Hand-over note after the visit to the inspection integrator

They fly power lines and pipelines for grid operators and fit each aircraft to one operator's job. They need an unmanned battery helicopter with a camera, standing on three legs. Fuel engines are too loud near houses.

What they ask:
- Payload 5 kg, camera included. All-up mass under 25 kg, the legal line for their permit.
- 45 minutes of hover with the camera alone, a fifth of the charge left.
- With the camera alone, one failed battery must not bring it down. If the main drive quits, it must still come down under control.
- Rotor circle at most 2.8 m, for the fenced pads.
- It stands rigged under a 700 mm shelf in the van. On long trips no piece may be longer than 1.7 m.
- Batteries and rotor blades come off without tools. Hand tools are fine for the rest.
- The camera has day and thermal pictures and a rangefinder. It looks all round without unwinding, and from the horizon to straight down. It hangs at least 90 mm clear of the ground.
- It lands on grass and gravel at up to 1 m/s, sometimes one foot first. Dry weather only.
- Their own payload plates have four M3 holes on 24 x 76 mm. These must bolt on close under the rotor axis, so that trim hardly changes. They also want spare places to tie on small equipment.

We would build 40 a year. It is a premium product: they pay for flying days, and a grounded aircraft costs them more than a dear part.

On our side: we are a small builder of unmanned aircraft. We lay up no composites ourselves, and 40 a year won't pay for injection moulds.

**Design reasoning**

**Weight, power and where the batteries go**

I start from 18 kg ready to fly with the camera. About 1 kg of that is camera and mount, so full payload makes 22 kg.

Hover power sets the rotor. At 18 kg a 2.5 m disc (4.9 m²) needs √(177³/(2·1.225·4.9)) ≈ 680 W in ideal flow. A 2.0 m disc would need a quarter more. A 2.8 m disc saves a tenth, but the tail must move back 150 mm to keep its gap, and the boom piece grows to 1.65 m, almost the van's limit. I take 2.5 m and two bought carbon blades.

With real blades, drive losses and tail I budget 1,900 W at 950 rpm. Two 12S6P packs hold 2 × 43.2 V × 21 Ah = 1.81 kWh; four fifths of that lasts 0.76 h.

Between frame plates 50 mm apart the 144 cells, standing two abreast, would make a row 1.3 m long. Packs between belly and camera would raise the aircraft by at least their 71 mm, from 634 to 705 mm, over the shelf limit. So one pack hangs on each flank, on two rails, held by two toggle latches. Each feeds the power board through its own ideal diode and 80 A fuse. If one dies, the other carries 1,900/43.2 = 44 A.

The frame is two 2 mm plates of 7075, laser-cut, with milled bars, bulkheads and rails between. Notches and tenons locate these, so the frame needs little fixturing. A load-bearing shell would do without the plates, but we lay up no composites. The skin is only a cover: a polycarbonate canopy drawn over a plug and a printed nylon nose. The mast leans 3.5 degrees forward in the airframe, so the body flies level when the rotor is tilted for cruise.

**Ten motor turns to one rotor turn**

I estimate 16 N m at the rotor in a light hover. At 22 kg that grows to 16 × (22/18)^1.5 ≈ 22 N m. A 3.2 kW outrunner rated 2.3 N m gives 23 N m through 10:1, before belt and gear losses. In one step, a 20-tooth pinion of module 1.5 would need a wheel 310 mm across, in a body about 208 mm wide. I split it: an HTD belt, 22 to 55 teeth, then helical gears, 20 to 80. The wheel is 127 mm over its teeth. At the 36 N m peak its teeth carry 36/0.062 = 580 N, so both gears are case-hardened steel, in a greased nylon case with an aluminium lid.

The large pulley holds a roller freewheel rated 17 N m, against 9 N m peak on its shaft. If the motor stops, the rotor turns on and the aircraft can autorotate.

The mast is 15 mm steel in two 6002 bearings. A 6 mm cross bolt joins it to each hub: 36 N m over 15 mm is 2,400 N per shear plane, or 85 MPa.

**Blades that a thumb can release**

At 1,150 rpm a 0.48 kg blade with its mass centred near 0.65 m pulls 0.48 × 0.65 × 120² ≈ 4.5 kN. Its root forks round an 8 mm bolt, so one 6 mm ball-lock pin holds it and frees it. The pin sees 4,500/(2 × 28) = 80 MPa in shear. Two 2 mm cuff plates take the pull back to the bolt, at 4,500/(2 × 2 × 17.9) = 63 MPa beside the bolt hole. In the grip a thrust bearing passes it to a 10 mm spindle through the hub.

Three servos move the swashplate. I allow 3 N m per blade, still to be measured. On 28 mm arms that is 107 N per link, or about 71 N per servo when both blades move together. With 20 mm horns this needs 1.4 N m; the servos are rated 1.6 and stall at 4. If the blades load the plate in opposite senses, one servo can see 2.3 N m for part of each turn. That is over its rating, so stronger servos must go in if the measurement bears it out.

**The tail**

A shaft through the boom would have to part with it. A direct motor with a fixed propeller needs only wires. At peak rotor torque the tail must push 36/1.52 ≈ 24 N. At 8,000 rpm I expect 35 N, less a tenth blocked by the boom.

The boom is a bought carbon tube, 55 x 50 mm. Stiffest isn't best here: the rotor shakes at 16 to 19 Hz, and at 32 to 38 Hz as blades pass. With mostly 45-degree plies I estimate the first modes at 22 to 27 Hz, in the gap; a ring test must confirm it. The spigot slides into a socket, two screws hold it, and a blind-mate plug parts all the wires. The loose boom is 1.50 m long with its propeller turned lengthwise; body and boom in one would be 2.18 m.

**Three feet on rough ground**

Three feet don't rock, but the stance is narrower than with four: the tipping line passes 157 mm from the mast. Each front leg is a 10 mm leaf of 7075, 35 mm wide at the root, in a printed nylon sleeve. The bare leaf gives about 40 N/mm at the foot. Full payload may come to 23.4 kg. At 1 m/s on one front foot, the load is then 230 + √(230² + 40,200 × 23.4) ≈ 1.23 kN. At the root this makes 1,230 × 190/583 ≈ 400 MPa, against a yield of about 500. A root 26 mm wide would see about 490 MPa, which leaves nothing for a rough landing. The leaves plug in between two cross members and a ball-lock pin holds each. The rear leg is a deep nylon beam with an aluminium rod inside.

**Camera and payload**

The ball hangs on six wire-rope isolators between two bent star plates. A slip ring gives endless pan; tilt runs from 45 degrees up, through straight down, to 45 degrees behind it. Without a trim weight the ball would load its tilt motor with 0.064 × 9.81 × 0.047 = 0.03 N m, more than half its 0.05 rating. So 64 g of brass sits in the rear shell.

The integrator's plate screws into the rear lower rail and a cross bar 76 mm behind. The middle of that pattern lies within 2 mm of the mast's line. Belly lugs and spare holes take small equipment.

**Making, wiring and order of assembly**

At 40 a year the flat pieces are lasered, those that carry rotor and drive bearings milled or turned, and the shaped ones printed in nylon powder. Only the canopy needs a forming tool. Motors, servos, bearings, pulleys, latches and pins are bought.

Heavy leads run from the docks to the power board in the nose. The loom follows the inside of the frame on tie mounts. An arming plug in the belly cuts both motors and leaves the servos live.

Assembly goes frame, legs, decks and gears, mast and swashplate, boom, electrics, camera, nose and canopy, then rotor head and batteries. The motor deck lifts off for a belt change while mast and servos stay.

**Check against the note**

- Payload and mass: payload missed by at least 0.5 kg. My budget gives 22 kg with 5 kg on board, but parts and wire may come out 1.4 kg heavier, still under 25 kg; to be weighed. Continuous torque runs out near 23 kg, or sooner once the drive losses are worked out, so at least 0.5 kg must come off for full payload.
- Hover: missed. I calculate 0.76 h at 18 kg, but with the extra 1.4 kg only about 0.68 h; to be tested. For 45 minutes the aircraft must be brought down to 18.2 kg, or lower if the cells give less than nominal at this load; which pieces can give that has to be worked out.
- One battery lost: 44 A at 18 kg, or 49 A with the extra 1.4 kg. As the pack sags this grows to 2,130/36 = 59 A, which would blow a 50 A fuse. So each pack has an 80 A fuse, with protection and diode to match and cells good for 10 A each. At 59 A the cells are at their limit, so it must land at once; to be tested. At full payload one pack won't hold it. The 135 A peak also takes 67 A from each pack, or 11 A from each cell, so it must stay short. Once a pack is lost, the flight board lowers the blade pitch until the main motor draws no more than the other can give, so that at full payload the rotor keeps its speed and servos and tail stay powered on the way down.
- Drive failure: freewheel fitted; the sink rate and the rotor's energy for the flare must be worked out, then autorotation tested.
- Rotor circle: met, 2.5 m of 2.8 m.
- Height: met, 634 mm over the blade pins, under the 700 mm shelf.
- Longest piece: met, 1.50 m of 1.7 m.
- No tools for batteries and blades: met. The camera cable must be unplugged and unclamped by hand before the port battery comes out.
- Camera: met but for the legs; zoom camera, thermal camera and rangefinder are fitted, and the travel covers the range asked. The front legs enter the picture about 45 degrees either side of ahead, and the rear leg dead astern. The integrator must be asked whether that will do; if not, the legs must move or fold.
- Camera clearance: met, 105 mm standing, 90 mm asked.
- Landing: to be tested. At 23.4 kg the front leaf stays a fifth under yield on paper. A foot that drags can still bend it. The whole tripod, above all rear foot first and with a front foot dragging, needs a drop test. Before that I must work out the rear leg and the drag load, and widen the leaf if it yields.
- Payload plate: met for plates up to 50 mm wide. Wider ones need spacers or notches, because the belly lugs hang 6 mm below the frame. How wide theirs are is still to be asked.
- Places for small equipment: met, 14 belly lugs and ten spare holes.
- Weather: dry only, as asked; the belly stays open for cooling air.
- Noise: no fuel engine, as asked; rotor and tail propeller still to be measured.
- Cost: not costed.

One service weakness stays open. The canopy is one piece with a closed neck, so the rotor head must come off before it does. That costs flying days; the canopy needs a split neck, which isn't in the model yet.

The model below doesn't have the lower weight yet, and I won't release it until it does. As it stands, count on about 41 minutes and 4.5 kg of payload at best.

design.py (build123d, millimetres) builds the pieces and their assembly, and ends with product, the parts list, where each made piece names the folder of its shop programs. Its other words: bodies: what moves as one, the first standing still; joins: how the copies of a body hold; joints: a tree, each at 0 in the pose drawn; loops: pins that close a linkage; couples: gears, screws, belts and cables; order: each copy with the way it comes from, and how far; show: about six seconds of the product at work; bends: pressed aside as the other moves; yearly: how many are made in a year; spec: the ratings, loads, sizes and flows of such a product; drives: what moves each axis; tools: tool points with their payload; balances: it walks, flies, swims or balances; harnesses: wires and cables with their ends, holds and runs, cut to length; tolerances: datums, sizes and fits that matter, by piece. Part 1 of 5:

FILE: design.py
"""Electric camera helicopter: 2.5 m two-blade rotor, direct tail motor, two side batteries, three legs."""
import math
from bisect import bisect
from collections import defaultdict
from functools import cache

from build123d import *


# The nose points to -Y, port is +X. The mast stands plumb on the Z axis, and drive and controls are sized from the floor.
# The airframe stands nose up about the hub; its sizes are in KEEL.
HUB_Z, NOSE_UP = 600, 3.5
ROTOR_AZIMUTH, BLADE_PITCH, TAIL_AZIMUTH, CAMERA_PAN = 32, 4, 63, 62
KEEL = Pos(0, 0, HUB_Z) * Rot(-NOSE_UP, 0, 0) * Pos(0, 0, -HUB_Z)
X, Y, Z = Vector(1, 0, 0), Vector(0, 1, 0), Vector(0, 0, 1)
SIDES = (1, -1)
LEAD_IN, SLIP = 0.5, 0.04  # chamfer of seats and shaft ends; play of a pilot, off the shaft
SNUG, TIGHT, BOND = 0.01, 0.04, 0.04  # interference of a bearing, and of the freewheel; gap for retaining compound
RUN_GAP = 1  # between the end of what turns and a face that stands
PITCH = {2: 0.4, 2.5: 0.45, 3: 0.5, 4: 0.7, 5: 0.8, 6: 1}  # ISO 261 coarse
CLEAR = {2: 2.4, 2.5: 2.9, 3: 3.4, 4: 4.5, 6: 6.6}  # ISO 273 medium
TAPPING_PILOT, TAPPING_CLEAR, CLINCH_HOLE = 1.7, 2.5, 4.2
BEARINGS = {"6002": (15, 32, 9), "6900": (10, 22, 6), "6901": (12, 24, 6), "6800": (10, 19, 5), "6806": (30, 42, 7)}  # ISO 15
MAST_SEAT, SWASH_SEAT, TILT_SEAT, GRIP_SEAT = ((BEARINGS[number][1] + BOND, BEARINGS[number][2]) for number in ("6002", "6806", "6800", "6901"))
TOWER_SEAT, SEAT_6900, COUNTER_SEAT = ((BEARINGS[number][1] + play, BEARINGS[number][2]) for number, play in (("6002", -SNUG), ("6900", -SNUG), ("6900", SLIP / 2)))

# Skin, by waterlines: height, nose, tail, half width, place of that width, fullness fore and aft (2 is an ellipse)
SKIN = [(270, -346, 300, 46, -280, 2.5, 2.5),
        (278, -390, 300, 70, -265, 2.4, 2.5),
        (290, -430, 300, 86, -250, 2.2, 2.5),
        (309, -459, 300, 97, -235, 2.1, 2.5),
        (337, -472, 300, 102, -220, 2.1, 2.5),
        (362, -466, 300, 104, -205, 2.2, 2.5),
        (395, -439, 300, 102, -180, 2.2, 2.4),
        (420, -413, 296, 97, -155, 2.1, 2.3),
        (445, -381, 284, 90, -130, 2.1, 2.2),
        (470, -333, 249, 79, -100, 2.1, 2.0),
        (495, -265, 197, 63, -70, 2.0, 1.8),
        (515, -193, 160, 48, -32, 1.8, 1.8),
        (531, -122, 132, 41, -6, 1.8, 1.8),
        (542, -84, 113, 38, 1, 1.9, 1.8),
        (554, -64, 94, 37, 4, 2.1, 1.9),
        (580, -46, 61, 35, 5, 2.4, 2.1)]
CANOPY_LEVELS = (385, 400, 415, 430, 445, 458, 470, 482, 494, 505, 515, 524, 532, 540, 548, 557, 568, 580)
SEAM_Z, NECK_Z, CANOPY_END, CANOPY_CUT = 395, 571, 262, 45
NOSE_LEVELS = (270, 278, 290, 309, 337, 366, SEAM_Z - 0.3)
CANOPY_WALL, NOSE_WALL = 1.35, 1.6
NOSE_END, NOTCH_Y, NOTCH_Z, NOSE_BAR_Y = -279, -340, 308, -372
LIGHT_Y, LIGHT_Z, LIGHT_SCREW, LIGHT_HOLE, LIGHT_DEPTH = -79, 423, 25, 14, 8
LIGHT_BOARD, LIGHT_BOARD_SCREW = (38, 16), 15
FASTENER_Y, FASTENER_Z, CANOPY_WASHER = 116, 415, (4.3, 12, 1)

# Frame
GAP, PLATE = 50, 2
INNER, OUTER = GAP / 2, GAP / 2 + PLATE
FRAME_LOW, FRAME_TOP, SHELF_Z = 296, 386, 340
BELLY_LUGS, SPARE_HOLES = (-245, -53, 23, 62, 99, 136, 152), ((150, 380), (161, 377), (161, 344), (161, 338), (145, 300))
BAR, BAR_HOLE, TENON, BAR_LUG, TENON_PLAY = 10, 12, 1.6, 1.8, 0.2
RAIL_W, RAIL_H, RAIL_SCREW_Z, CLIP_X, CAMERA_CABLE_D = 8, 5, (311, 379), 72, 6
LATCH_X, LATCH_Z, LATCH_W, LATCH_OPEN = 104.5, 295.5, 13, 103  # the strap's hinge, under the battery's way out
LEVER_X, LEVER_Z, LEVER_OPEN, LOBE, LOBE_R = 107.5, 392.3, 77, (-0.4, -2.5), 2  # the lever's pivot; its lobe lies past centre in a notch of the upper rail
GUSSET_FRAME, GUSSET_LEG = ((189, 372), (161, 316)), ((200, 360), (178, 313), (231, 296))
BULKHEAD_Y, BULKHEAD_H, BULKHEAD_T, BULKHEAD_SCREWS = (-106, 40), 80, 8, (21, 63)

# Batteries
PACK_L, PACK_H, PACK_W, PACK_WALL, PACK_SPLIT = 358, 82.5, 71, 1.5, 62
PACK_X, PACK_Y, RAIL_SPAN = 29.5, -97, 76
PACK_PLAY = 0.5  # to the upper rails, and beside each rail
BUMPER_X, BUMPER_D, BUMPER_H, BUMPER_SINK, RAIL_LIP = 98, 8, 2.2, 0.9, 0.8  # at each end of an upper rail, over the lid's outer wall
PACK_FLOOR = FRAME_TOP - PACK_PLAY - PACK_H
PACK_Z = PACK_FLOOR + PACK_H / 2
RAIL_Y = (PACK_Y - RAIL_SPAN, PACK_Y + RAIL_SPAN)
PACK_SCREWS = [(s * x, t * 38) for x in (42, 102, 155) for s in SIDES for t in SIDES]
CELL_D, CELL_L, CELL_END, CELL_WRAP, CELL_PAD_T = 18.6, 65.3, 0.65, 0.3, 2  # largest 18650; strip, paper and wrap on each end; foam
DOCK_X, DOCK_NOSE, DOCK_REACH, DOCK_TAPER, DOCK_SCREWS = -173, (6, 24), 10, 1.8, ((14, -9), (14, 9))

# Legs
LEG_Y, LEG_TOP_X, LEG_TOP_Z, LEG_SPLAY, LEG_DROP = -309, 80, 306, 34, 288
LEG_TOP, LEG_THIGH, LEG_ANKLE, LEG_HEAD = (23, 41.5, 9), (22.5, 55), (17, 28), 32
LEG_SLOPE = math.tan(math.radians(LEG_SPLAY))
LEG_PIN_D, LEG_PIN_Z, LEG_GAP, BEARER_T, BEARER_SCREWS = 8, 283, 42, 8, (312, 320)
LEG_PIN_SINK, LEG_BOLT, LEG_BOLT_D, TONGUE, BEARER_NOTCH = 2, (70, 290), 5, 3.5, 2
LOCK_BALL_D, LOCK_TRAVEL = 3, 0.6
LEG_PIN_X = LEG_TOP_X + (LEG_TOP_Z - LEG_PIN_Z) * LEG_SLOPE + LEG_TOP[0] / 2 + (LEG_PIN_D / 2 - LEG_PIN_SINK) / math.cos(math.radians(LEG_SPLAY))
FRONT_FOOT, REAR_FOOT = (292, -346, 0), (0, 460, 0)
REAR_LEG_AT, REAR_RAKE, REAR_LEG_L, REAR_TOP, REAR_ANKLE = Vector(0, 210, 315), 44, 366, (30, 52, 13), (22, 38, 10)
SPAR_D, FRONT_SPAR_L, REAR_SPAR_L = 10, 365, 380
LEAF_T, LEAF_HEAD, LEAF_ROOT, LEAF_TIP, EPOXY_GAP, SPAR_LANDS = 10, (5, 39), 35, 11, 0.4, (45, 20)

# Transmission
DECK_T, LOWER_DECK_Z, UPPER_DECK_Z, DECK_BOSS = 8, 395, 448, 4
DECK_TOP = UPPER_DECK_Z + DECK_T
POST_D, POST_L = 10, UPPER_DECK_Z - LOWER_DECK_Z - DECK_T
MAST_POSTS, MOTOR_POSTS = [(s * 54, t * 46) for s in SIDES for t in SIDES], [(54, -102), (-54, -102), (0, -138)]
POSTS = MAST_POSTS + MOTOR_POSTS
MODULE, HELIX, PINION_TEETH, WHEEL_TEETH, BACKLASH = 1.5, 15, 20, 80, 0.15
PINION_R, WHEEL_R = (MODULE * n / 2 / math.cos(math.radians(HELIX)) for n in (PINION_TEETH, WHEEL_TEETH))
COUNTER_Y = -PINION_R - WHEEL_R
PINION_Z, PINION_W, WHEEL_Z, WHEEL_W, WHEEL_SCREW_R, WHEEL_BOLT_Z, SENSOR_R, SENSOR_L = 405, 12, 406, 10, 18.5, 432, 48, 24
CASE_H, CASE_WALL, CASE_PLAY, CASE_LID_T = 14.8, 1.2, 0.9, 1
CASE_SCREWS = [(s * 34, t * 59) for s in SIDES for t in SIDES] + [(0, COUNTER_Y - 21)]
BELT_PITCH, BELT_W, BELT_SPAN, SMALL_TEETH, LARGE_TEETH = 5, 20, 100.3, 22, 55  # HTD 400-5M-20
SMALL_R, LARGE_R = (BELT_PITCH * n / 2 / math.pi - 0.57 for n in (SMALL_TEETH, LARGE_TEETH))
GROOVE_R, GROOVE_DEPTH, GROOVE_FLARE, TOOTH_TIP_R = 1.6, 2.2, 6, 0.45  # HTD 5M groove
PULLEY_Z, PULLEY_W, PULLEY_WEB, CLUTCH_Z, CLUTCH_D, CLUTCH_L, CLUTCH_COLLAR = 421.5, 22, 6, 420.5, 20, 26, 18
SLEEVE_L = CLUTCH_L + 0.5  # leaves the freewheel its end play between collar and washer
JOURNAL_D, SLEEVE_SEAT_D = 10 + SNUG, 10 + 2 * SNUG
COUNTER_D, END_FLOAT = 10 + SNUG / 2, 0.2  # k5 journals; the outer rings slide in their decks
WHEEL_FLAT, WHEEL_FLAT_L, WHEEL_BARREL, WHEEL_BORE, WHEEL_FLANGE, WHEEL_WEB, WHEEL_RIM, WHEEL_FILLET, DECK_SCREW = 12.7, 14, 28, 26, 46, 3, 112, 1, 9
MOTOR_Y, MOTOR_PLATE_T, MOTOR_SCREW_R, MOTOR_VENT_R, MOTOR_VENT_D = COUNTER_Y - BELT_SPAN, 3, 15, 20, 9
FAN_Y, FAN_SIZE, FAN_T, FAN_HOLE = MOTOR_Y - 37, 60, 25, 25  # 60 mm fan, holes 50 x 50
MOTOR_CLAMPS = [(s * 36, t * 18) for s in SIDES for t in SIDES]
MAST_D, MAST_FOOT, MAST_TOP, MAST_FILLET, MAST_BLEND = 15, LOWER_DECK_Z - DECK_BOSS, 588, 0.5, 5
HUB_FOOT, HEAD_BOLT_Z, CROSS_BOLT_D = 557, 579, 6
TOWER_H, TOWER_SCREW_R = 35, 23
SHIM_T = 0.5  # peeled until the mast has no end play, and the countershaft its float
MAST_COLLAR, MAST_COLLAR_D, MAST_PRESS_L = DECK_TOP + TOWER_H + SHIM_T, 19, 10
LIGHT_FEET = [(48, -88), (58, -88)]

# Controls
SERVOS = ((-30, -1), (-150, 1), (90, -1))  # azimuth of the link, and the side on which the servo lies
SERVO_Z, HORN_R, HORN_L, SERVO_FACE, BRACKET_FACE, BRACKET_T = 474, 39, 20, 11, 22, 6
SERVO_HOLES = [(s * 24, t * 5) for s in SIDES for t in SIDES]  # standard servo, 48 x 10
SERVO_MID, BRACKET_SCREW = HORN_R + HORN_L - 10, 12
SWASH_Z, RING_Z, RING_R, LINK_R, BALL_W, ROD_END_L, RING_THREAD = 524, 512, 35, 28, 8, 15, 6.8
STAY_AZIMUTH, STAY_POST, STAY_SCREWS = 140, (16, 6), (-4.5, 4.5)
DRIVER_Z, DRIVER_FLAT, DRIVER_BUSH = 552, 12, 6
DIMPLE_D, DIMPLE_DEPTH, DRILL_POINT = 4.1, 0.5, 0.3
RING_ARMS = [azimuth for azimuth, _ in SERVOS] + [STAY_AZIMUTH]
STAY_H = RING_Z - (DRIVER_Z - SWASH_Z) - DECK_TOP

# Rotor head
HUB_D, HUB_HALF, STEM_D, HUB_BLEND, DAMPER_D, DAMPER_L, SPINDLE_D = 26, 26.5, 22, 4, 18, 8, 10
STEM_FLAT, STEM_SLIT, STEM_SLIT_Z = 10.2, 1.5, (565, 586)
GRIP_ROOT, GRIP_SHOULDER, GRIP_FORK, GRIP_END, GRIP_FLAT, SPINDLE_END = 27.5, 52, 70, 104, 15.5, 70
GRIP_RELIEF, THRUST_H, BACKING_T, PACKER_W, PACKER_L = (25, 55.5, 63.5), 9, 3, 14, 20
ARM_SEAT, ARM_SCREWS, ARM_FACE, ARM_BACK, ARM_H = (34, 49), (38, 45), 12, 19, 8
BLADE_BOLT, BLADE_PIN, ROOT_T, CUFF_T, ROTOR_R, CHORD = 94, 128, 12, 2, 1250, 78
BLADE_BOLT_D, BLADE_PIN_D, SPOT_FACE_D = 8, 6, 11
WASHERS = {4: (4.3, 9, 0.8), 5: (5.3, 10, 1), 6: (6.4, 12, 1.6), 8: (8.4, 16, 1.6)}  # ISO 7089

# Boom and tail
BOOM_D, BOOM_WALL, BOOM_Z, BOOM_START, BOOM_END = 55, 2.5, 432, 308, 1565  # wall and lay-up tune its first modes in flight between rotor speed and blade passage
SOCKET_Y, SOCKET_L, SOCKET_D, SPIGOT_D, SPIGOT_L = 184, 110, 50, 44, 76
SOCKET_HEAD, SOCKET_LIP, SPIGOT_BORE, DOWEL_D, DOWEL_L = (62, 54), 14, 36, 4, 6
SOCKET_SCREWS, SOCKET_DOWELS = [(y, s * 13.5) for y in (7, 47) for s in SIDES], ((15, 13), (39, -13))
BOOM_PLUG_L, BOOM_PLUG_NOSE = 14, (28, 10)
COLLAR_W, COLLAR_R, COLLAR_LUG, SLIT, SLIT_L = 18, 31, 34, 3, 40
BOOM_SCREW_Y, PUCK_LEAD_Y, TAIL_LEAD_Y = 345, 324, 1455
PUCK_Y, PUCK_SEAT, SADDLE_EDGE, AERIAL_Y, AERIAL_SEAT, AERIAL_L = 606, 38, 0.8, (840, 1162), 40, 182
TAIL_Y, TAIL_TIP, TAIL_ROTOR_R = 1530, 1660, 178
TAIL_FACE, TAIL_BOLT, TAIL_SCREW_R, TAIL_MOTOR_L = 32, 31, 12.5, 34

# Camera
BALL_Y, BALL_Z, BALL_R, BALL_HALF, BALL_WALL, YOKE_TOP, CHEEK = -134, 158, 62, 44, 1.6, 72, (45, 50)
YOKE_R, YOKE_SHOULDER = 66, ((66, 0), (63.5, 19), (57, 36), (48, 49), (38, 57), (28, 63), (24, 67))
WINDOWS = {"Zoom": (-14, -15, 50), "Thermal": (4, 28, 35), "Rangefinder": (28, -10, 24)}  # across, up, diameter
SHELL_SCREWS = [(s * x, t * z) for x, z in ((18, 48), (38, 34)) for s in SIDES for t in SIDES]
COVER_SCREWS = [(33, 8), (-33, 8), (0, -34)]
SEAM_Y, SEAM_W, NECK_HOLE = 4, 0.8, 2.5  # the two seams round the ball's waist; drain of the yoke's neck
CARRIER_X, CARRIER_Y, TILT_FACE, TILT_SCREW, TRUNNION_SCREW, WIRE_WAY_R = 41, 22, 27, 14.5, 10, 65.5
PAN_SHAFT, TILT_SHAFT = 17, 10
PAN_SCREWS, PAN_LEAD, PAN_LEAD_D = [(s * 8, t * 13) for s in SIDES for t in SIDES], (0, -14), 9
TRIM_SEAT, TRIM_ANGLE, TRIM_D, TRIM_T, TRIM_SCREW = 51.5, 26, 32, 9.5, 7  # behind and above the tilt axis
PLUG_CLAMP_X, PLUG_Z = 76, 275
CAMERA_POSTS, CAMERA_BAR_Y, BASE_T = [(s * 28, t * 48) for s in SIDES for t in SIDES], -97, 3
PAYLOAD_BAR_Y = CAMERA_BAR_Y + 2 * RAIL_SPAN  # with the rear rail it repeats the camera's four holes under the mast, for heavy loads
STAR_T, STAR_W, STAR_ANGLE, STAR_ARMS, ISOLATOR_H = 2, 16, 45, range(30, 390, 60), 20
CRADLE_Z, CRADLE_BEND, CRADLE_ARM, CRADLE_HOLE, STAR_Z, STAR_ARM = 238, 58, 30, 18, 256, 22
STAR_RISE, STAR_SIN = STAR_Z - CRADLE_Z, math.sin(math.radians(STAR_ANGLE))
STAR_BEND = CRADLE_BEND + STAR_RISE - (ISOLATOR_H + STAR_T) / STAR_SIN
STAR_HOLE = CRADLE_HOLE + (CRADLE_BEND - STAR_BEND - STAR_RISE) * STAR_SIN
CAMERA_POST_L = FRAME_LOW - BASE_T - CRADLE_Z - STAR_T
PLUG_CLAMP_H = PLUG_Z - STAR_Z - STAR_T

# Electrics
TRAY_T, BOARD_T, STANDOFF_H, BOBBIN_H = 1.5, 1.6, 8, 8
POWER_Y, POWER_BOARD, POWER_BARS = -367, (110, 104), (-405, -350)
POWER_HOLES = [(s * 50, t * 47) for s in SIDES for t in SIDES]
TERMINALS = {"port battery": ((26, 42), (39.5, 42)), "starboard battery": ((-26, 42), (-39.5, 42)), "arming loop": ((-8, 15.5), (8, 15.5)), "main controller": ((28, 21), (43, 21))}
FLIGHT_Y, FLIGHT_BOARD, FLIGHT_BARS = 120, (84, 72), (100, 140)
FLIGHT_HOLES = [(s * 37, t * 31) for s in SIDES for t in SIDES]
POST_FEET = [(52, FASTENER_Y + s * 10) for s in SIDES]
TIE_SEAT, TIE_MOUNTS, COAX_MOUNT = 4, ((-236, 376), (-170, 345), (-24, 345), (120, 368)), (174, 384)
POST_CLIPS = ((54, 46, 434), (54, -46, 434), (-54, 46, 434), (-54, -46, 434), (54, 46, 425))
ESC_Y, ESC_EAR, ARMING_Y, PROBE_Y = -234, 27, -258, -228
RADIO_Y, RADIO_Z, RADIO_SCREWS, ARMING_SCREWS = 94, 340, (-20, 8), (308, 322)


# Features that many pieces share

def polar(r, azimuth, z=0):
    return Vector(r * math.cos(math.radians(azimuth)), r * math.sin(math.radians(azimuth)), z)


def ring_of(r, count, start=0, z=0):
    return [polar(r, start + 360 * k / count, z) for k in range(count)]


def spot(at, z_dir=Z, x_dir=None):
    return Plane(Vector(at), x_dir=x_dir, z_dir=z_dir).location


def point(frame, *at):
    return (frame * Pos(*(at or (0, 0, 0)))).position


def way(frame, direction=Z):
    return point(frame, *direction) - frame.position


def boss(at, way, d, length, mode=Mode.ADD):
    """A cylinder from a point, or from each of a list of points."""
    with Locations(*[spot(p, way) for p in (at if isinstance(at, list) else [at])]):
        Cylinder(d / 2, length, align=(Align.CENTER, Align.CENTER, Align.MIN), mode=mode)


def hole(at, way, d, depth):
    boss(at, way, d, depth, Mode.SUBTRACT)


def blind_thread(at, way, size, depth):
    """A tapped hole, drilled three pitches deeper."""
    hole(at, way, size, depth)
    hole(at, way, size - PITCH[size], depth + 3 * PITCH[size])


def countersink(at, way, d, width):
    with Locations(spot(at, way)):
        Cone(d / 2 + width, d / 2, width, align=(Align.CENTER, Align.CENTER, Align.MIN), mode=Mode.SUBTRACT)


def seat(at, way, d, depth):
    """An H7 bore with its lead-in."""
    hole(at, way, d, depth)
    countersink(at, way, d, LEAD_IN)


def block(x, y, z, mode=Mode.ADD):
    with Locations((sum(x) / 2, sum(y) / 2, sum(z) / 2)):
        Box(abs(x[1] - x[0]), abs(y[1] - y[0]), abs(z[1] - z[0]), mode=mode)


def both(half):
    return -half, half


def outline(*corners, mode=Mode.ADD):
    """A polygon in the open sketch; a third number rounds that corner."""
    with BuildSketch(mode=Mode.PRIVATE) as shape:
        area = sum(a[0] * b[1] - a[1] * b[0] for a, b in zip(corners, corners[1:] + corners[:1]))
        Polygon(*[c[:2] for c in (corners if area > 0 else corners[::-1])], align=None)
        for x, y, r in (c for c in corners if len(c) == 3):
            fillet(shape.vertices().sort_by_distance((x, y, 0))[0], r)
    add(shape.sketch, mode=mode)


def symmetric(*half):
    """An outline from its +X half."""
    outline(*half, *[(-c[0], *c[1:]) for c in half[::-1]])


def web(a, b, width, mode=Mode.ADD):
    a, b = Vector(a), Vector(b)
    SlotCenterPoint((a + b) / 2, b, width, mode=mode)


def round_inside(sketch, radius):
    """Rounds the sharp corners where the webs of an outline meet."""
    edges = sketch.face().outer_wire().order_edges()
    sharp = [b @ 0 for a, b in zip(edges, [*edges[1:], edges[0]]) if (a % 1).get_angle(b % 0) > 1]
    fillet([sketch.vertices().sort_by_distance(p)[0] for p in sharp], radius)


def turned(*corners, mode=Mode.ADD):
    """Revolves (diameter, z) corners about Z; a third number chamfers that corner."""
    flat, points = [Vector(c[0] / 2, c[1]) for c in corners], []
    for k, corner in enumerate(corners):
        beside = (flat[k - 1], flat[(k + 1) % len(flat)])
        points += [flat[k] + (p - flat[k]).normalized() * corner[2] for p in beside] if len(corner) == 3 else [flat[k]]
    with BuildSketch(Plane.XZ, mode=Mode.PRIVATE) as profile:
        outline(*[(p.X, p.Y) for p in points])
    revolve(profile.sketch.faces(), Axis.Z, mode=mode)


@cache
def make_ring(bore, outside, length):
    with BuildPart() as ring:
        turned((bore, 0), (outside, 0), (outside, length), (bore, length))
    return ring.part


def mirrored(piece):
    with BuildPart() as other:
        add(mirror(piece, Plane.YZ, mode=Mode.PRIVATE))
    return other.part


# Skin

def skin_row(z):
    """The waterline at any height, on curves through SKIN that never overshoot."""
    rates = [[(v - u) / (b[0] - a[0]) for u, v in zip(a, b)] for a, b in zip(SKIN, SKIN[1:])]
    slopes = [rates[0], *([2 * p * q / (p + q) if p * q > 0 else 0 for p, q in zip(a, b)] for a, b in zip(rates, rates[1:])), rates[-1]]
    k = min(max(bisect([row[0] for row in SKIN], z) - 1, 0), len(SKIN) - 2)
    h = SKIN[k + 1][0] - SKIN[k][0]
    t = (z - SKIN[k][0]) / h
    return [(1 + 2 * t) * (1 - t) ** 2 * a + t * (1 - t) ** 2 * h * p + t * t * (3 - 2 * t) * b + t * t * (t - 1) * h * q
            for a, b, p, q in zip(SKIN[k], SKIN[k + 1], slopes[k], slopes[k + 1])]


def skin_point(row, turn):
    z, nose, tail, half, widest, fore, aft = row
    s, c = math.sin(turn), math.cos(turn)
    end, n = (nose, fore) if c < 0 else (tail, aft)
    r = (abs(s) ** n + abs(c) ** n) ** (-1 / n)
    return Vector(half * r * s, widest + (end - widest) * r * abs(c), z)


def waterline(z, wall):
    """The level outline that lies a wall's thickness inside the skin."""
    row, below, above, points = skin_row(z), skin_row(z - 1), skin_row(z + 1), []
    for turn in (k * math.pi / 16 for k in range(32)):
        along = skin_point(row, turn + 0.02) - skin_point(row, turn - 0.02)
        inward = along.cross(skin_point(above, turn) - skin_point(below, turn)).normalized() * -1
        level = Vector(inward.X, inward.Y, 0)
        points.append(skin_point(row, turn) - level * (wall / level.length ** 2))
    return Wire([Edge.make_spline(points, periodic=True, parameters=list(range(33)))])


def flank(y, z, side=1):
    """The plane that touches the canopy's flank behind its widest line: X runs level, Z points out."""
    def point(y, z):
        _, _, tail, half, widest, _, n = skin_row(z)
        return Vector(side * half * (1 - ((y - widest) / (tail - widest)) ** n) ** (1 / n), y, z)
    along = (point(y + 1, z) - point(y - 1, z)) * side
    return Plane(point(y, z), x_dir=along, z_dir=along.cross(point(y, z + 1) - point(y, z - 1)))


@cache
def canopy_form(wall=0):
    """The canopy's outside, or its inside, with a blister over each front latch."""
    with BuildPart() as form:
        add(Solid.make_loft([waterline(z, wall) for z in CANOPY_LEVELS]))
        with BuildPart(mode=Mode.PRIVATE) as blister:
            boss((0, 0, 0), Z, 2 * (14 - wall), 48 - wall)
            fillet(blister.edges().sort_by(Axis.Z)[-1], 12 - wall)
        for s in SIDES:
            add(spot((s * 92, RAIL_Y[0], SEAM_Z - 6), (-s * 0.15, 0, 1), (-s, 0, -0.15)) * blister.part)
    return form.part


def canopy_holes():
    """Place, way in and diameter of the holes for lights and fasteners."""
    holes = []
    for s in SIDES:
        light, fastener = flank(LIGHT_Y, LIGHT_Z, s), flank(FASTENER_Y, FASTENER_Z, s)
        holes += [(light.origin + light.x_dir * x, -light.z_dir, 4) for x in both(LIGHT_SCREW)]
        holes += [(light.origin, -light.z_dir, LIGHT_HOLE), (fastener.origin, -fastener.z_dir, CLEAR[4])]
    return holes


@cache
def make_canopy():
    with BuildPart() as canopy:
        add(canopy_form())
        add(canopy_form(CANOPY_WALL), mode=Mode.SUBTRACT)
        rim = [(KEEL.inverse() * Pos(0, y, NECK_Z)).position for y in (200, -500)]
        with BuildSketch(Plane.YZ):
            outline((-500, SEAM_Z), (CANOPY_END - CANOPY_CUT, SEAM_Z), (CANOPY_END, SEAM_Z + CANOPY_CUT), (CANOPY_END, NECK_Z), *[(p.Y, p.Z) for p in rim])
        extrude(amount=150, both=True, mode=Mode.INTERSECT)
        for at, way, d in canopy_holes():
            hole(at - way * 3, way, d, 8)
    return canopy.part


@cache
def make_nose():
    lip, floor = 4, SKIN[0][0] + NOSE_WALL
    with BuildPart() as nose:
        outside = Solid.make_loft([waterline(z, 0) for z in NOSE_LEVELS])
        add(outside)
        add(Solid.make_loft([waterline(z, CANOPY_WALL + 0.5) for z in (NOSE_LEVELS[-1], SEAM_Z + lip)]))  # lip inside the canopy
        with BuildPart(mode=Mode.SUBTRACT):
            add(Solid.make_loft([waterline(z, NOSE_WALL) for z in NOSE_LEVELS]))
            block(both(150), both(500), (floor, SEAM_Z - 3), Mode.INTERSECT)
            add(Solid.make_loft([waterline(z, CANOPY_WALL + 2.1) for z in (SEAM_Z - 4, SEAM_Z + lip + 1)]))
        with BuildSketch(Plane.YZ):
            outline((-500, 250), (NOTCH_Y, 250), (NOTCH_Y, NOTCH_Z, 3), (NOSE_END, NOTCH_Z, 4), (NOSE_END, 420), (-500, 420))
        extrude(amount=150, both=True, mode=Mode.INTERSECT)
        with BuildPart():  # pad for the two belly screws
            with BuildSketch(Plane.XY.offset(FRAME_LOW)):
                web((-BAR_HOLE, NOSE_BAR_Y), (BAR_HOLE, NOSE_BAR_Y), 11)
            extrude(amount=-30)
            add(Pos(0, 0, NOSE_WALL / 2) * outside, mode=Mode.INTERSECT)
        for x in both(BAR_HOLE):
            hole((x, NOSE_BAR_Y, FRAME_LOW), -Z, CLEAR[3], 30)
            hole((x, NOSE_BAR_Y, FRAME_LOW - 3), -Z, 7, 30)
    return nose.part


def on_flank(y, z, wall):
    """The canopy's form as seen from a fitting on its port flank."""
    return flank(y, z).location.inverse() * canopy_form(wall)


@cache
def make_port_light_fairing():
    with BuildPart() as fairing:
        for z, a, b in ((-4, 39, 23), (1, 34, 17), (4, 31, 12)):
            with BuildSketch(Plane.XY.offset(z)):
                Ellipse(a, b)
        loft()
        add(on_flank(LIGHT_Y, LIGHT_Z, 0), mode=Mode.SUBTRACT)
        with BuildSketch(Plane.XY.offset(2)):
            Ellipse(18.2, 8.7)
        extrude(amount=3, mode=Mode.SUBTRACT)
        hole((0, 0, 4), -Z, LIGHT_HOLE, 9)
        for x in both(LIGHT_SCREW):
            hole((x, 0, 4), -Z, CLEAR[3], 9)
    return fairing.part


@cache
def make_starboard_light_fairing():
    return mirrored(make_port_light_fairing())


@cache
def make_light_lens():
    with BuildPart() as lens:
        for z, a, b in ((0, 18, 8.5), (2.5, 17.5, 8.2), (5.5, 14, 6.2), (7, 8, 3)):
            with BuildSketch(Plane.XY.offset(z)):
                Ellipse(a, b)
        loft()
    return lens.part


@cache
def make_port_light_bracket():
    """Carries the light board and the canopy's two front screws; its origin is the lower deck's top."""
    pad = Pos(0, 0, -LOWER_DECK_Z - DECK_T) * KEEL * flank(LIGHT_Y, LIGHT_Z).location
    (x0, y), (x1, _) = LIGHT_FEET
    with BuildPart() as head:
        block(both(LIGHT_SCREW + 4), both(8), (-LIGHT_DEPTH - 6, -LIGHT_DEPTH - 3))
        for s in SIDES:
            boss((s * LIGHT_SCREW, 0, -LIGHT_DEPTH - 4), Z, 7.6, LIGHT_DEPTH + 4)
            boss((s * LIGHT_BOARD_SCREW, 0, -LIGHT_DEPTH), -Z, 5.5, 4)
        add(on_flank(LIGHT_Y, LIGHT_Z, CANOPY_WALL), mode=Mode.INTERSECT)
        for s in SIDES:
            hole((s * LIGHT_SCREW, 0, 0), -Z, 4, 10)
            hole((s * LIGHT_BOARD_SCREW, 0, -LIGHT_DEPTH), -Z, TAPPING_PILOT, 6)
    with BuildPart() as bracket:
        back = (pad * Pos(0, 0, -LIGHT_DEPTH - 4.5)).position
        block((x0 - 5, x1 + 10), (y - 7, y + 7), (0, 3))
        with BuildSketch(Plane.XZ.offset(-y)):
            outline((x1 + 5, 0), (x1 + 12, 0), (back.X + 1, back.Z - 7), (back.X - 1.5, back.Z + 6), (back.X - 6, back.Z + 6), (x1 + 5, 8))
        extrude(amount=3, both=True)
        add(pad * head.part)
        for x, y in LIGHT_FEET:
            hole((x, y, 0), Z, CLEAR[3], 3)
    return bracket.part


@cache
def make_starboard_light_bracket():
    return mirrored(make_port_light_bracket())


@cache
def make_port_canopy_post():
    """Takes the canopy's rear fastener; its origin is the flight tray's top."""
    drop = Pos(0, -FASTENER_Y, -FRAME_TOP - TRAY_T)
    face = Plane(drop * flank(FASTENER_Y, FASTENER_Z).location)
    x = POST_FEET[0][0]
    with BuildPart() as post:
        block((x - 6, x + 8), both(15), (0, 3))
        neck = face.origin - face.z_dir * 11
        with BuildSketch(Plane.XY.offset(3)):
            with Locations((x + 1, 0)):
                Rectangle(14, 8)
        with BuildSketch(Plane(neck)):
            Rectangle(9, 6)
        loft()
        boss(face.origin, -face.z_dir, 11, 18)
        add(drop * canopy_form(CANOPY_WALL), mode=Mode.INTERSECT)
        hole(face.origin, -face.z_dir, 5, 12)
        for x, y in POST_FEET:
            hole((x, y - FASTENER_Y, 0), Z, CLEAR[3], 3)
    return post.part


@cache
def make_starboard_canopy_post():
    return mirrored(make_port_canopy_post())


# Legs

LEG_WAY = Vector(LEG_SLOPE, 0, -1).normalized()
LEAF = Plane((0, 0, 0), LEG_WAY, LEG_WAY.cross(Y)).offset(-LEAF_T / 2).location
REAR_WAY = Vector(0, math.cos(math.radians(REAR_RAKE)), -math.sin(math.radians(REAR_RAKE)))
REAR_SPAR_BOLT = Plane(REAR_LEG_AT, x_dir=X, z_dir=REAR_WAY).to_local_coords(Vector(0, *GUSSET_LEG[2]))


def down_leg(drop, y=0):
    return Vector(drop * LEG_SLOPE, y, -drop)


def leg_section(width, depth, corner=None):
    """An ellipse, or a rectangle if it has a corner radius."""
    if corner:
        RectangleRounded(width, depth, corner)
    else:
        Ellipse(width / 2, depth / 2)


def taper_room(a, b, d_a, d_b):
    with Locations(spot(a, b - a)):
        Cone(d_a / 2, d_b / 2, (b - a).length, align=(Align.CENTER, Align.CENTER, Align.MIN), mode=Mode.SUBTRACT)


def leaf_room(top, gap, start=-20):
    """Cuts the room for the front spar from `start` on; `top` is where the leg's top lies."""
    with BuildSketch(mode=Mode.PRIVATE) as plan:
        outline(*[(x, s * (width / 2 + gap)) for s in SIDES for x, width in ((start, LEAF_ROOT), (LEAF_HEAD[1], LEAF_ROOT), (FRONT_SPAR_L + 1, LEAF_TIP))[::s]])
    extrude(top * LEAF * Pos(0, 0, LEAF_T / 2) * plan.sketch, LEAF_T / 2 + gap, both=True, mode=Mode.SUBTRACT)


@cache
def make_front_leg():
    """A sleeve, open at both ends, that is bedded on its spar in epoxy. The release pin lies in a groove across its head."""
    with BuildPart() as leg:
        for rows in (((0, LEG_TOP), (LEG_HEAD, LEG_TOP)), ((LEG_HEAD, LEG_THIGH), (LEG_DROP, LEG_ANKLE))):
            for drop, size in rows:
                with BuildSketch(Plane(down_leg(drop))):
                    leg_section(*size)
            loft(ruled=True)
        with BuildSketch(mode=Mode.PRIVATE) as head:
            corners = ((-20, LEG_GAP), (LEAF_HEAD[1] + 1, LEG_GAP), (LEAF_HEAD[1] + 1, LEAF_ROOT / 2 + 4.5), (LEAF_HEAD[1] + 6, LEAF_ROOT / 2))
            outline(*[(x, s * y) for s in SIDES for x, y in corners[::s]])
        extrude(LEAF * Pos(0, 0, LEAF_T / 2) * head.sketch, LEAF_T / 2 + 0.1, both=True, mode=Mode.SUBTRACT)
        leaf_room(Pos(), EPOXY_GAP, LEAF_HEAD[1] - 1)
        hole((LEG_PIN_X - LEG_TOP_X, -LEG_GAP, LEG_PIN_Z - LEG_TOP_Z), Y, LEG_PIN_D + 0.2, 2 * LEG_GAP)
    return leg.part


@cache
def make_front_spar():
    """A tapered leaf spring that bears 1500 N at the foot; the edges of its head slide into the bearers' grooves. X runs down from the leg's top."""
    head = LEG_GAP / 2 + TONGUE - 0.2
    half = ((LEAF_HEAD[0], head, 1), (LEAF_HEAD[1], head, 1), (LEAF_HEAD[1], LEAF_ROOT / 2, 5), (FRONT_SPAR_L, LEAF_TIP / 2, 2))
    with BuildPart() as spar:
        with BuildSketch():
            outline(*[(x, s * y, r) for s in SIDES for x, y, r in half[::s]])
        extrude(amount=LEAF_T)
    return spar.part


@cache
def make_rear_leg():
    bolts = [(y - REAR_LEG_AT.Y, z - REAR_LEG_AT.Z) for y, z in GUSSET_LEG]
    with BuildPart() as leg:
        for along, size in ((-18, REAR_TOP), (REAR_LEG_L, REAR_ANKLE)):
            with BuildSketch(Plane(REAR_WAY * along, x_dir=X, z_dir=REAR_WAY)):
                RectangleRounded(*size)
        loft()
        with BuildSketch(Plane.YZ):
            outline(*bolts)
            offset(amount=7)
        extrude(amount=REAR_TOP[0] / 2 + 1, both=True)
        for y, z in bolts:
            boss((-OUTER, y, z), X, 12, 2 * OUTER)
        hole(REAR_WAY * -60, REAR_WAY, SPAR_D + 0.2, REAR_SPAR_L + 60)  # open at both ends, and wider between its two drilled lands
        hole(REAR_WAY * SPAR_LANDS[0], REAR_WAY, SPAR_D + 1.4, REAR_LEG_L - sum(SPAR_LANDS))
        across = REAR_WAY.cross(X)
        for s in SIDES:
            taper_room(REAR_WAY * 40 + across * (s * 15), REAR_WAY * (REAR_LEG_L + 1) + across * (s * 11.5), 15, 9)
        for y, z in bolts:
            hole((-OUTER, y, z), X, 4.2, 2 * OUTER)
    return leg.part


@cache
def make_rear_spar():
    with BuildPart() as spar:
        boss((0, 0, 0), Z, SPAR_D, REAR_SPAR_L)
        hole(REAR_SPAR_BOLT - X * SPAR_D, X, 4.2, 2 * SPAR_D)
    return spar.part


def foot(sole, instep, ankle, size):
    """A flared foot from an oval sole, through an instep (place, section), up to the end of its leg."""
    with BuildPart() as shoe:
        with BuildSketch():
            leg_section(*sole)
        extrude(amount=7)
        fillet(shoe.edges().filter_by(Plane.XY), 2)
        with BuildSketch(Plane.XY.offset(7)):
            leg_section(*[size - less for size, less in zip(sole, (5, 5, 2.5))])
        with BuildSketch(instep[0]):
            leg_section(*instep[1])
        with BuildSketch(ankle):
            leg_section(*size)
        loft(ruled=True)
    return shoe.part


@cache
def make_port_foot():
    top = Pos(FRONT_FOOT).inverse() * KEEL * Pos(LEG_TOP_X, LEG_Y, LEG_TOP_Z)
    with BuildPart() as shoe:
        add(foot((32, 64), (Plane((-6, 0.5, 20)), (20, 37)), Plane(top * Pos(down_leg(LEG_DROP))), LEG_ANKLE))
        leaf_room(top, 0.15)
    return shoe.part


@cache
def make_starboard_foot():
    return mirrored(make_port_foot())


@cache
def make_rear_foot():
    ankle = Plane(Pos(REAR_FOOT).inverse() * KEEL * spot(REAR_LEG_AT + REAR_WAY * REAR_LEG_L, -REAR_WAY, X))
    with BuildPart() as shoe:
        add(foot((40, 100, 19), (Plane((0, -11, 12)), (28, 62, 12)), ankle, REAR_ANKLE))
        hole(ankle.offset(8).origin, -ankle.z_dir, SPAR_D + 0.2, 23)
    return shoe.part


# Batteries: X runs aft, Z outboard

def pack_shell(z0, z1, room):
    """The walls of case or lid, with a boss for each screw."""
    with BuildSketch(Plane.XY.offset(z0), mode=Mode.PRIVATE) as outside:
        RectangleRounded(PACK_L, PACK_H, 8)
    extrude(outside.sketch, z1 - z0)
    with BuildSketch(Plane.XY.offset(room[0]), mode=Mode.PRIVATE) as inside:
        RectangleRounded(PACK_L - 2 * PACK_WALL, PACK_H - 2 * PACK_WALL, 8 - PACK_WALL)
        with Locations(*PACK_SCREWS):
            RectangleRounded(24 if z0 else 7, 7.6, 3, mode=Mode.SUBTRACT)
    extrude(inside.sketch, room[1] - room[0], mode=Mode.SUBTRACT)


def dock_nose(play, start, mode):
    """The blade plug onto which a battery slides, or the room for it."""
    block([DOCK_X + x for x in both(DOCK_NOSE[0] / 2 + play)], both(DOCK_NOSE[1] / 2 + play), (start, DOCK_REACH + 5 * play), mode)


@cache
def make_battery_dock():
    face = INNER - PACK_X
    with BuildPart() as dock:
        block((DOCK_X - 6, DOCK_X + 20), both(15), (face - 10, face))
        dock_nose(0, face, Mode.ADD)
        tip = dock.faces().sort_by(Axis.Z)[-1]
        chamfer(tip.edges(), DOCK_TAPER, 3 * DOCK_TAPER, reference=tip)
        hole([(DOCK_X + x, y, face) for x, y in DOCK_SCREWS], -Z, 3, 8)
    return dock.part


@cache
def make_battery_case():
    with BuildPart() as case:
        pack_shell(0, PACK_SPLIT, (PACK_WALL, PACK_SPLIT))
        fillet(case.edges().group_by(Axis.Z)[0], 1.5)  # leads in under the rails' bumpers
        for s in SIDES:
            for t in SIDES:
                for x in both(RAIL_W / 2 + PACK_PLAY + 1):  # guides beside the rails
                    block((s * RAIL_SPAN + x - 1, s * RAIL_SPAN + x + 1), (t * PACK_H / 2, t * (PACK_H / 2 + 3)), (4, PACK_SPLIT - 4))
        hole([(x, y, PACK_SPLIT) for x, y in PACK_SCREWS], -Z, TAPPING_PILOT, 9)
        dock_nose(0.6, 0, Mode.SUBTRACT)
    return case.part


@cache
def make_battery_pad():
    """Squeezed by 1 against the side plate, it presses the battery into its latches."""
    with BuildPart() as pad:
        block(both(6), both(20), (OUTER - PACK_X - 1, 0))
    return pad.part


@cache
def make_battery_lid():
    with BuildPart() as lid:
        pack_shell(PACK_SPLIT, PACK_W, (PACK_SPLIT, PACK_W - PACK_WALL))
        fillet(lid.edges().group_by(Axis.Z)[-1], 1.5)
        with BuildSketch(mode=Mode.PRIVATE) as scallops:
            for x, y in PACK_SCREWS:
                s = math.copysign(1, y)
                outline((x - 3.5, y - s * 2.8), (x + 3.5, y - s * 2.8), (x + 11, y + s * 4), (x - 11, y + s * 4))
        extrude(Pos(0, 0, PACK_SPLIT + 3) * scallops.sketch, PACK_W, mode=Mode.SUBTRACT)
        with BuildSketch(mode=Mode.PRIVATE) as panel:
            RectangleRounded(PACK_L - 4, PACK_H - 4, 6)
            add(scallops.sketch, mode=Mode.SUBTRACT)
        extrude(Pos(0, 0, PACK_W) * panel.sketch, 1)
        with BuildSketch(Plane.XY.offset(PACK_W)):  # fields between the rim and the ribs
            add(panel.sketch)
            offset(amount=-1.6, kind=Kind.INTERSECTION)
            Rectangle(PACK_L, 1.6, mode=Mode.SUBTRACT)
            with GridLocations(2 * RAIL_SPAN / 3, 0, 6, 1):
                Rectangle(1.6, PACK_H, mode=Mode.SUBTRACT)
        extrude(amount=1, mode=Mode.SUBTRACT)
        hole([(x, y, PACK_SPLIT) for x, y in PACK_SCREWS], Z, TAPPING_CLEAR, 3)
    return lid.part


@cache
def make_cell_block():
    """72 cells in four nested rows under their wrap, with the monitor and the socket at the front."""
    height, length = (CELL_D * cells + 2 * CELL_WRAP for cells in (1 + 3 * math.sin(math.radians(60)), 18.5))
    front = -PACK_L / 2 + PACK_WALL + 0.3
    with BuildPart() as cells:
        with BuildSketch(Plane((front + 8.6 + length / 2, 0, 0))):
            RectangleRounded(length, height, CELL_D / 2)
        extrude(amount=CELL_L + 2 * CELL_END)
        block((front, front + CELL_D), both(30), (0, CELL_L - 8))
        with Locations((0, 0, -PACK_WALL)):
            dock_nose(0.2, 0, Mode.SUBTRACT)
    return cells.part


@cache
def make_cell_pad():
    """The lid squeezes it onto the cells by 0.6."""
    with BuildPart() as pad:
        block(both(160), both(25), (0, CELL_PAD_T))
    return pad.part


LATCH_BACK, LATCH_CATCH, LATCH_BUTTON = PACK_X + PACK_W + 1, 333, 315


@cache
def make_latch():
    """The strap of an over-centre latch, shut; its origin is the hinge pin, X outboard."""
    back, pivot = LATCH_BACK - LATCH_X, (LEVER_X - LATCH_X, LEVER_Z - LATCH_Z)
    with BuildPart() as strap:
        with BuildSketch(Plane.XZ):
            outline((back, 0), (3, 0), (back + 2, 12), (back + 2, pivot[1] - 22), (pivot[0] + 3, pivot[1]), (pivot[0] - 3, pivot[1]), (back, pivot[1] - 10))
            Circle(4)
            Circle(1.55, mode=Mode.SUBTRACT)
            with Locations(pivot):
                Circle(3.2)
        extrude(amount=LATCH_W / 2, both=True)
        for z in ((-5, 4), (pivot[1] - 10, pivot[1] + 5)):
            block(both(10), both(RAIL_W / 2 + 0.1), z, Mode.SUBTRACT)
        boss((pivot[0], -LATCH_W / 2, pivot[1]), Y, 2.5, LATCH_W)
        boss((back, 0, LATCH_CATCH - LATCH_Z), X, 3, 10)  # safety catch
    return strap.part


@cache
def make_latch_lever():
    """Its origin is its pivot on the strap, on which its tail lies."""
    strap, tail = LATCH_BACK + 2 - LEVER_X, LATCH_BUTTON - 6 - LEVER_Z
    with BuildPart() as lever:
        with BuildSketch(Plane.XZ):
            outline((0, 2.8), (6.8, 2.8, 4), (6.8, -10), (strap + 2.5, tail, 1), (strap, tail), (strap, tail + 12), (4.3, -10), (4.3, -2.8), (0, -2.8))
            Circle(2.8)
            with Locations(LOBE):
                Circle(LOBE_R)
            Circle(1.3, mode=Mode.SUBTRACT)
        extrude(amount=LATCH_W / 2, both=True)
        for s in SIDES:
            block((-5, 4.3), (s * RAIL_W / 2, s * LATCH_W), (-10, 5), Mode.SUBTRACT)
        with BuildSketch(Plane.YZ):
            for z, length in ((LATCH_CATCH, 9), (LATCH_CATCH + 17, 14)):
                with Locations((0, z - LEVER_Z)):
                    SlotOverall(length, 4, rotation=90)
        extrude(amount=10, both=True, mode=Mode.SUBTRACT)
        boss((strap + 1, 0, LATCH_BUTTON - LEVER_Z), X, 7, 3.5)  # frees the safety catch
    return lever.part


# Blades

def aerofoil(x, nose, chord, thick, twist=0, camber=0):
    """A NACA four-digit section across X, with its leading edge at y = nose and a blunt trailing edge."""
    shares = (1, 0.8, 0.6, 0.4, 0.25, 0.12, 0.04, 0.01)
    half = [max(5 * thick * (0.297 * s ** 0.5 - 0.126 * s - 0.352 * s ** 2 + 0.284 * s ** 3 - 0.102 * s ** 4), 0.3) for s in shares]
    upper, lower = ([(nose + s * chord, 4 * camber * chord * s * (1 - s) + side * h) for s, h in zip(shares, half)] for side in SIDES)
    with BuildSketch(Plane.YZ.offset(x).rotated((-twist, 0, 0)), mode=Mode.PRIVATE) as section:
        with BuildLine():
            curve = Spline(*upper, (nose, 0), *lower[::-1])
            Line(curve @ 1, curve @ 0)
        make_face()
    return section.sketch.face()


@cache
def make_main_blade():
    """Its origin is the hub's centre; the leading edge looks to -Y."""
    with BuildPart() as blade:
        rows = ((112, -14, 34, 11), (142, -16, 44, 11.6), (200, -21, CHORD, 11), (ROTOR_R - 90, -21, CHORD, 9.4),
                (ROTOR_R - 35, -14, 70, 7.6), (ROTOR_R, 10, 44, 4))
        loft([aerofoil(*row) for row in rows], ruled=True)
        with BuildSketch(Plane.XZ):
            outline((BLADE_BOLT - 13, -ROOT_T / 2), (140, -ROOT_T / 2), (172, -1), (172, 1), (140, ROOT_T / 2), (BLADE_BOLT - 13, ROOT_T / 2))
        extrude(amount=15, both=True)
        hole((BLADE_PIN, 0, -ROOT_T), Z, BLADE_PIN_D + 0.1, 2 * ROOT_T)
        with BuildSketch():  # the root forks round the bolt, so that the blade comes off when its pin is pulled
            web((BLADE_BOLT - 20, 0), (BLADE_BOLT + 0.5, 0), BLADE_BOLT_D + 0.1)
        extrude(amount=ROOT_T, both=True, mode=Mode.SUBTRACT)
    return blade.part


@cache
def make_tail_propeller():
    with BuildPart() as propeller:
        boss((0, 0, -4), Z, 24, 8)
        rows = ((9, -7, 14, 5, 0), (28, -9, 22, 4, 24), (60, -14, 36, 3.4, 25), (110, -13, 35, 2.8, 15), (160, -8, 24, 2, 10), (TAIL_ROTOR_R, -1, 10, 1.2, 9))
        blade = loft([aerofoil(*row, camber=0.05) for row in rows], ruled=True, mode=Mode.PRIVATE)
        with PolarLocations(0, 2):
            add(blade)
        hole((0, 0, -4), Z, 4.1, 8)
        for y in both(6):
            hole((0, y, -4), Z, 3.2, 8)
    return propeller.part


# Boom fittings: Z runs aft along the boom and Y down, unless they stand on it

BOOM_HOLES = ([(BOOM_SCREW_Y, a, CLEAR[3]) for a in range(45, 360, 90)] + [(PUCK_LEAD_Y, 270, 12), (TAIL_LEAD_Y, 180, 14)]
              + [(y, 90, 6.5) for y in AERIAL_Y] + [(TAIL_Y + y, 180, CLEAR[4]) for y in both(TAIL_BOLT)])

@cache
def make_boom():
    with BuildPart() as boom:
        add(make_ring(BOOM_D - 2 * BOOM_WALL, BOOM_D, BOOM_END - BOOM_START))
        for y, azimuth, d in BOOM_HOLES:
            hole(polar(BOOM_D / 2, azimuth, y - BOOM_START), polar(-1, azimuth), d, 5)
    return boom.part


@cache
def make_tail_cone():
    length, plug, bore = TAIL_TIP - BOOM_END, BOOM_END - TAIL_Y + TAIL_BOLT + 10, BOOM_D - 2 * BOOM_WALL - 0.2
    rows = ((0, 0, BOOM_D / 2, BOOM_D / 2), (0.4 * length, -5.5, 24, 22), (0.85 * length, -13.5, 16, 13.5), (length, -15, 8, 8))
    with BuildPart() as cone:
        boss((0, 0, 0), -Z, bore, plug)
        chamfer(cone.edges().sort_by(Axis.Z)[0], LEAD_IN)
        for wall, mode in ((0, Mode.ADD), (3.5, Mode.SUBTRACT)):
            for z, y, a, b in rows[:3] if wall else rows:
                with BuildSketch(Plane((0, y, z))):
                    Ellipse(a - wall, b - wall)
            loft(mode=mode)
        with BuildSketch():
            Circle(bore / 2 - 1.6)
            with Locations((-bore / 2, 0)):
                Rectangle(20, 12, mode=Mode.SUBTRACT)  # rib for the motor mount's inserts
        extrude(amount=-plug, mode=Mode.SUBTRACT)
        for y in both(TAIL_BOLT):
            hole((-BOOM_D / 2, 0, TAIL_Y + y - BOOM_END), X, 5, 14)
    return cone.part


@cache
def make_puck_saddle():
    with BuildPart() as saddle:
        for z, a, b in ((3, 27, 110), (PUCK_SEAT, 26, 27)):
            with BuildSketch(Plane.XY.offset(z)):
                Ellipse(a, b)
        loft()
        hole((0, -120, 0), Y, BOOM_D + 2 * SADDLE_EDGE, 240)
        thicken(saddle.faces().filter_by(GeomType.CYLINDER), SADDLE_EDGE)
        hole((0, 0, 0), Z, 38, PUCK_SEAT)
    return saddle.part


@cache
def make_puck():
    with BuildPart() as puck:
        turned((0, 0), (70, 0, 2), (70, 12), (0, 12))
        fillet(puck.edges().filter_by(GeomType.CIRCLE).sort_by(Axis.Z)[-1], 8)
    return puck.part


@cache
def make_aerial_base():
    with BuildPart() as base:
        with BuildSketch(Plane.XY.offset(24)):
            RectangleRounded(20, 34, 7)
        with BuildSketch(Plane.XY.offset(AERIAL_SEAT)):
            RectangleRounded(15, 20, 6)
        loft()
        hole((0, -20, 0), Y, BOOM_D, 40)
        hole((0, 0, 0), Z, 6.5, AERIAL_SEAT)
    return base.part


@cache
def make_aerial_socket():
    with BuildPart() as socket:
        turned((0, -22), (6.35, -22), (6.35, 0), (10, 0), (10, 5), (6.35, 5), (6.35, 11), (0, 11))  # SMA, 1/4-36
    return socket.part


@cache
def make_aerial():
    with BuildPart() as aerial:
        turned((0, 7), (6.35, 7), (6.35, 0), (12, 0, 1), (12, 30), (10, 34), (9.5, 120), (5, AERIAL_L, 1), (0, AERIAL_L))
    return aerial.part


# Camera ball: it looks along -Y and tilts about X

@cache
def yoke_form():
    with BuildPart() as form:
        with BuildSketch(Plane.YZ):
            with BuildLine():
                neck = YOKE_SHOULDER[-1]
                CenterArc((0, 0), YOKE_R, -90, 90)
                Spline(*YOKE_SHOULDER, tangents=((0, 1), (-0.4, 1)))
                Polyline(neck, (neck[0], YOKE_TOP), (0, YOKE_TOP), (0, -YOKE_R))
            make_face()
        revolve(axis=Axis.Z)
    return form.part


def drum(radius, half):
    """A ball with two flat sides."""
    with BuildPart(mode=Mode.PRIVATE) as ball:
        Sphere(radius, rotation=(0, 90, 0))
        Box(2 * half, 3 * radius, 3 * radius, mode=Mode.INTERSECT)
    return ball.part


@cache
def make_yoke():
    with BuildPart() as yoke:
        block(both(CHEEK[1]), both(27), (0, YOKE_TOP))
        for s in SIDES:
            block((s * CHEEK[0], s * CHEEK[1]), both(YOKE_R), both(YOKE_R))
        add(yoke_form(), mode=Mode.INTERSECT)
        add(drum(BALL_R + 0.8, CHEEK[0]), mode=Mode.SUBTRACT)
        hole((0, 0, YOKE_TOP), -Z, 21, 8.2)
        hole((0, -YOKE_R, YOKE_TOP - 3), Y, NECK_HOLE, 2 * YOKE_R)
        with BuildSketch(Plane.YZ.rotated((0, 3, 0))):  # way for the wires to the tilt motor
            with Locations((0, WIRE_WAY_R)):
                SlotOverall(6, 3.4)
        revolve(axis=Axis.Y, revolution_arc=52, mode=Mode.SUBTRACT)
        for x, y in PAN_SCREWS:
            hole((x, y, YOKE_TOP), -Z, CLEAR[2.5], 20)
            hole((x, y, YOKE_TOP - 4), -Z, 5.2, 20)
        hole((CHEEK[0], 0, 0), X, 8, 5)
        hole((CHEEK[0], 0, 0), X, TILT_SHAFT + 2 * RUN_GAP, RUN_GAP)  # clears the tilt motor's shaft
        hole((CHEEK[0], 0, 12), X, 6, 5)
        hole((-CHEEK[0], 0, 0), -X, 12.6, 5)
        for s in SIDES:
            hole((CHEEK[0], s * TILT_SCREW, 0), X, CLEAR[2.5], 5)
            hole((-CHEEK[0], s * TRUNNION_SCREW, 0), -X, TAPPING_PILOT, 5)
            for y, z in COVER_SCREWS:
                hole((s * CHEEK[0], y, z), X * s, TAPPING_PILOT, 5)
    return yoke.part


@cache
def make_yoke_cover():
    with BuildPart() as cover:
        add(yoke_form())
        split(bisect_by=Plane.YZ.offset(CHEEK[1]))
        with BuildPart(mode=Mode.SUBTRACT):
            Sphere(YOKE_R - BALL_WALL, rotation=(0, 0, 180))
            with BuildSketch(Plane.XZ):  # room where the wires leave the yoke
                outline((48, 20), (48, 46.5), (51, 43.5), (56, 35), (60.5, 24))
            extrude(amount=3.5, both=True)
            for y, z in COVER_SCREWS:
                hole((CHEEK[0], y, z), X, 7.5, 25)
        for y, z in COVER_SCREWS:
            hole((CHEEK[1], y, z), X, TAPPING_CLEAR, 20)
            hole((CHEEK[1] + 2, y, z), X, 4.6, 20)
    return cover.part


def window_plane(name):
    """The flat on the ball in which that window lies."""
    x, z, d = WINDOWS[name]
    centre = Vector(x, -math.sqrt(BALL_R ** 2 - (d / 2 + 1) ** 2 - x * x - z * z), z)
    return Plane(centre, z_dir=centre)


def ball_shell(side, windows=()):
    posts = [Vector(x, side * CARRIER_Y, z) for x, z in SHELL_SCREWS]
    with BuildPart() as shell:
        add(drum(BALL_R, BALL_HALF))
        with BuildPart(mode=Mode.SUBTRACT):
            add(drum(BALL_R - BALL_WALL, BALL_HALF - BALL_WALL))
            hole(posts, Y * side, 7.5, 30)
            for name in windows:
                flat = window_plane(name)
                hole(flat.offset(-3.5).origin, flat.z_dir, WINDOWS[name][2] + 3, 12)
        split(bisect_by=Plane((0, 0, 0), z_dir=Y * side))
        with Locations(spot((0, side * SEAM_Y, 0), Y, X)):
            Torus(math.sqrt(BALL_R ** 2 - SEAM_Y ** 2), SEAM_W / 2, mode=Mode.SUBTRACT)
        for name in windows:
            flat, d = window_plane(name), WINDOWS[name][2]
            hole(flat.origin, flat.z_dir, d + 4, 10)
            hole(flat.offset(1).origin, -flat.z_dir, d + 0.3, 3)
            hole(flat.origin, -flat.z_dir, d - 3, 6)
        hole(posts, Y * side, TAPPING_CLEAR, 30)
        hole([post + Y * (side * 2.5) for post in posts], Y * side, 4.6, 30)
        hole((0, 0, 0), X, 37, BALL_R)
        hole((0, 0, 0), -X, 15, BALL_R)
    return shell.part


@cache
def make_front_shell():
    return ball_shell(-1, tuple(WINDOWS))


TRIM = Rot(TRIM_ANGLE, 0, 0) * spot((0, TRIM_SEAT, 0), -Y, X)


@cache
def make_rear_shell():
    posts, outward = [point(TRIM, x, 0, 0) for x in both(TRIM_SCREW)], way(TRIM, -Z)
    with BuildPart() as shell:
        add(ball_shell(1))
        with BuildPart():  # posts for the trim weight
            boss(posts, outward, 6, 12)
            add(drum(BALL_R - BALL_WALL / 2, BALL_HALF), mode=Mode.INTERSECT)
        hole(posts, outward, TAPPING_PILOT, 7.5)
        with Locations(Rot(-80, 0, 0) * Pos(0, 0, BALL_R - 2)):  # cooling slots
            with GridLocations(4, 0, 9, 1):
                Box(1.6, 22, 12, mode=Mode.SUBTRACT)
    return shell.part


@cache
def make_trim_weight():
    """Brings the ball's centre of mass onto the tilt axis."""
    with BuildPart() as weight:
        boss((0, 0, 0), Z, TRIM_D, TRIM_T)
        hole([(x, 0, 0) for x in both(TRIM_SCREW)], Z, TAPPING_CLEAR, TRIM_T)
    return weight.part


@cache
def make_disc(d, length):
    with BuildPart() as disc:
        turned((0, 0), (d, 0, 0.3), (d, length, 0.3), (0, length))
    return disc.part


# Camera, inside and mount

SENSOR_SCREWS = {"Zoom": ((-14.5, 14.5), (14.5, -14.5)), "Thermal": ((-10, -10), (10, 10))}
LENS_D = {"Zoom": 32, "Thermal": 20}
PROCESSOR_AT, LEAD_HOLE = (15, -32), (14, 6)


@cache
def make_camera_carrier():
    """Holds the sensors between the tilt motor and the tilt bearing; both shells screw to its posts."""
    back = 3 - CARRIER_Y
    with BuildPart() as carrier:
        boss((0, -CARRIER_Y, 0), Y, 109, 3)
        block(both(41.5), both(30), both(60), Mode.INTERSECT)
        for x, thick, r in ((TILT_FACE - 3, 3, 18), (-CARRIER_X, 6, 12)):
            boss((x, 0, 0), X, 2 * r, thick)
            block((x, x + thick), (back, 0), both(r))
        boss([(x, -CARRIER_Y, z) for x, z in SHELL_SCREWS], Y, 5.6, 2 * CARRIER_Y)
        for s in SIDES:
            hole([(x, s * CARRIER_Y, z) for x, z in SHELL_SCREWS], Y * -s, TAPPING_PILOT, 9)
        seat((-CARRIER_X, 0, 0), X, *TILT_SEAT)
        hole((-CARRIER_X, 0, 0), X, 16, 6)
        hole((TILT_FACE, 0, 0), -X, 8, 3)
        for s in SIDES:
            hole((TILT_FACE, 0, s * TILT_SCREW), -X, CLEAR[2.5], 3)
            hole((PROCESSOR_AT[0] + s * 5, back, PROCESSOR_AT[1]), -Y, CLEAR[2], 3)
        for name, screws in SENSOR_SCREWS.items():
            x, z, _ = WINDOWS[name]
            hole((x, back, z), -Y, LENS_D[name] + 0.4, 3)
            for u, v in screws:
                hole((x + u, back, z + v), -Y, CLEAR[2], 3)
        hole((LEAD_HOLE[0], back, LEAD_HOLE[1]), -Y, 9, 3)
    return carrier.part


@cache
def make_sensor(name, width, length):
    with BuildPart() as sensor:
        with BuildSketch():
            RectangleRounded(width, width, 2)
        extrude(amount=-length)
        turned((0, 0), (LENS_D[name], 0), (LENS_D[name], 21, 1), (LENS_D[name] - 5, 21), (0, 19))
        for x, y in SENSOR_SCREWS[name]:
            hole((x, y, 0), -Z, 2, 5)
    return sensor.part
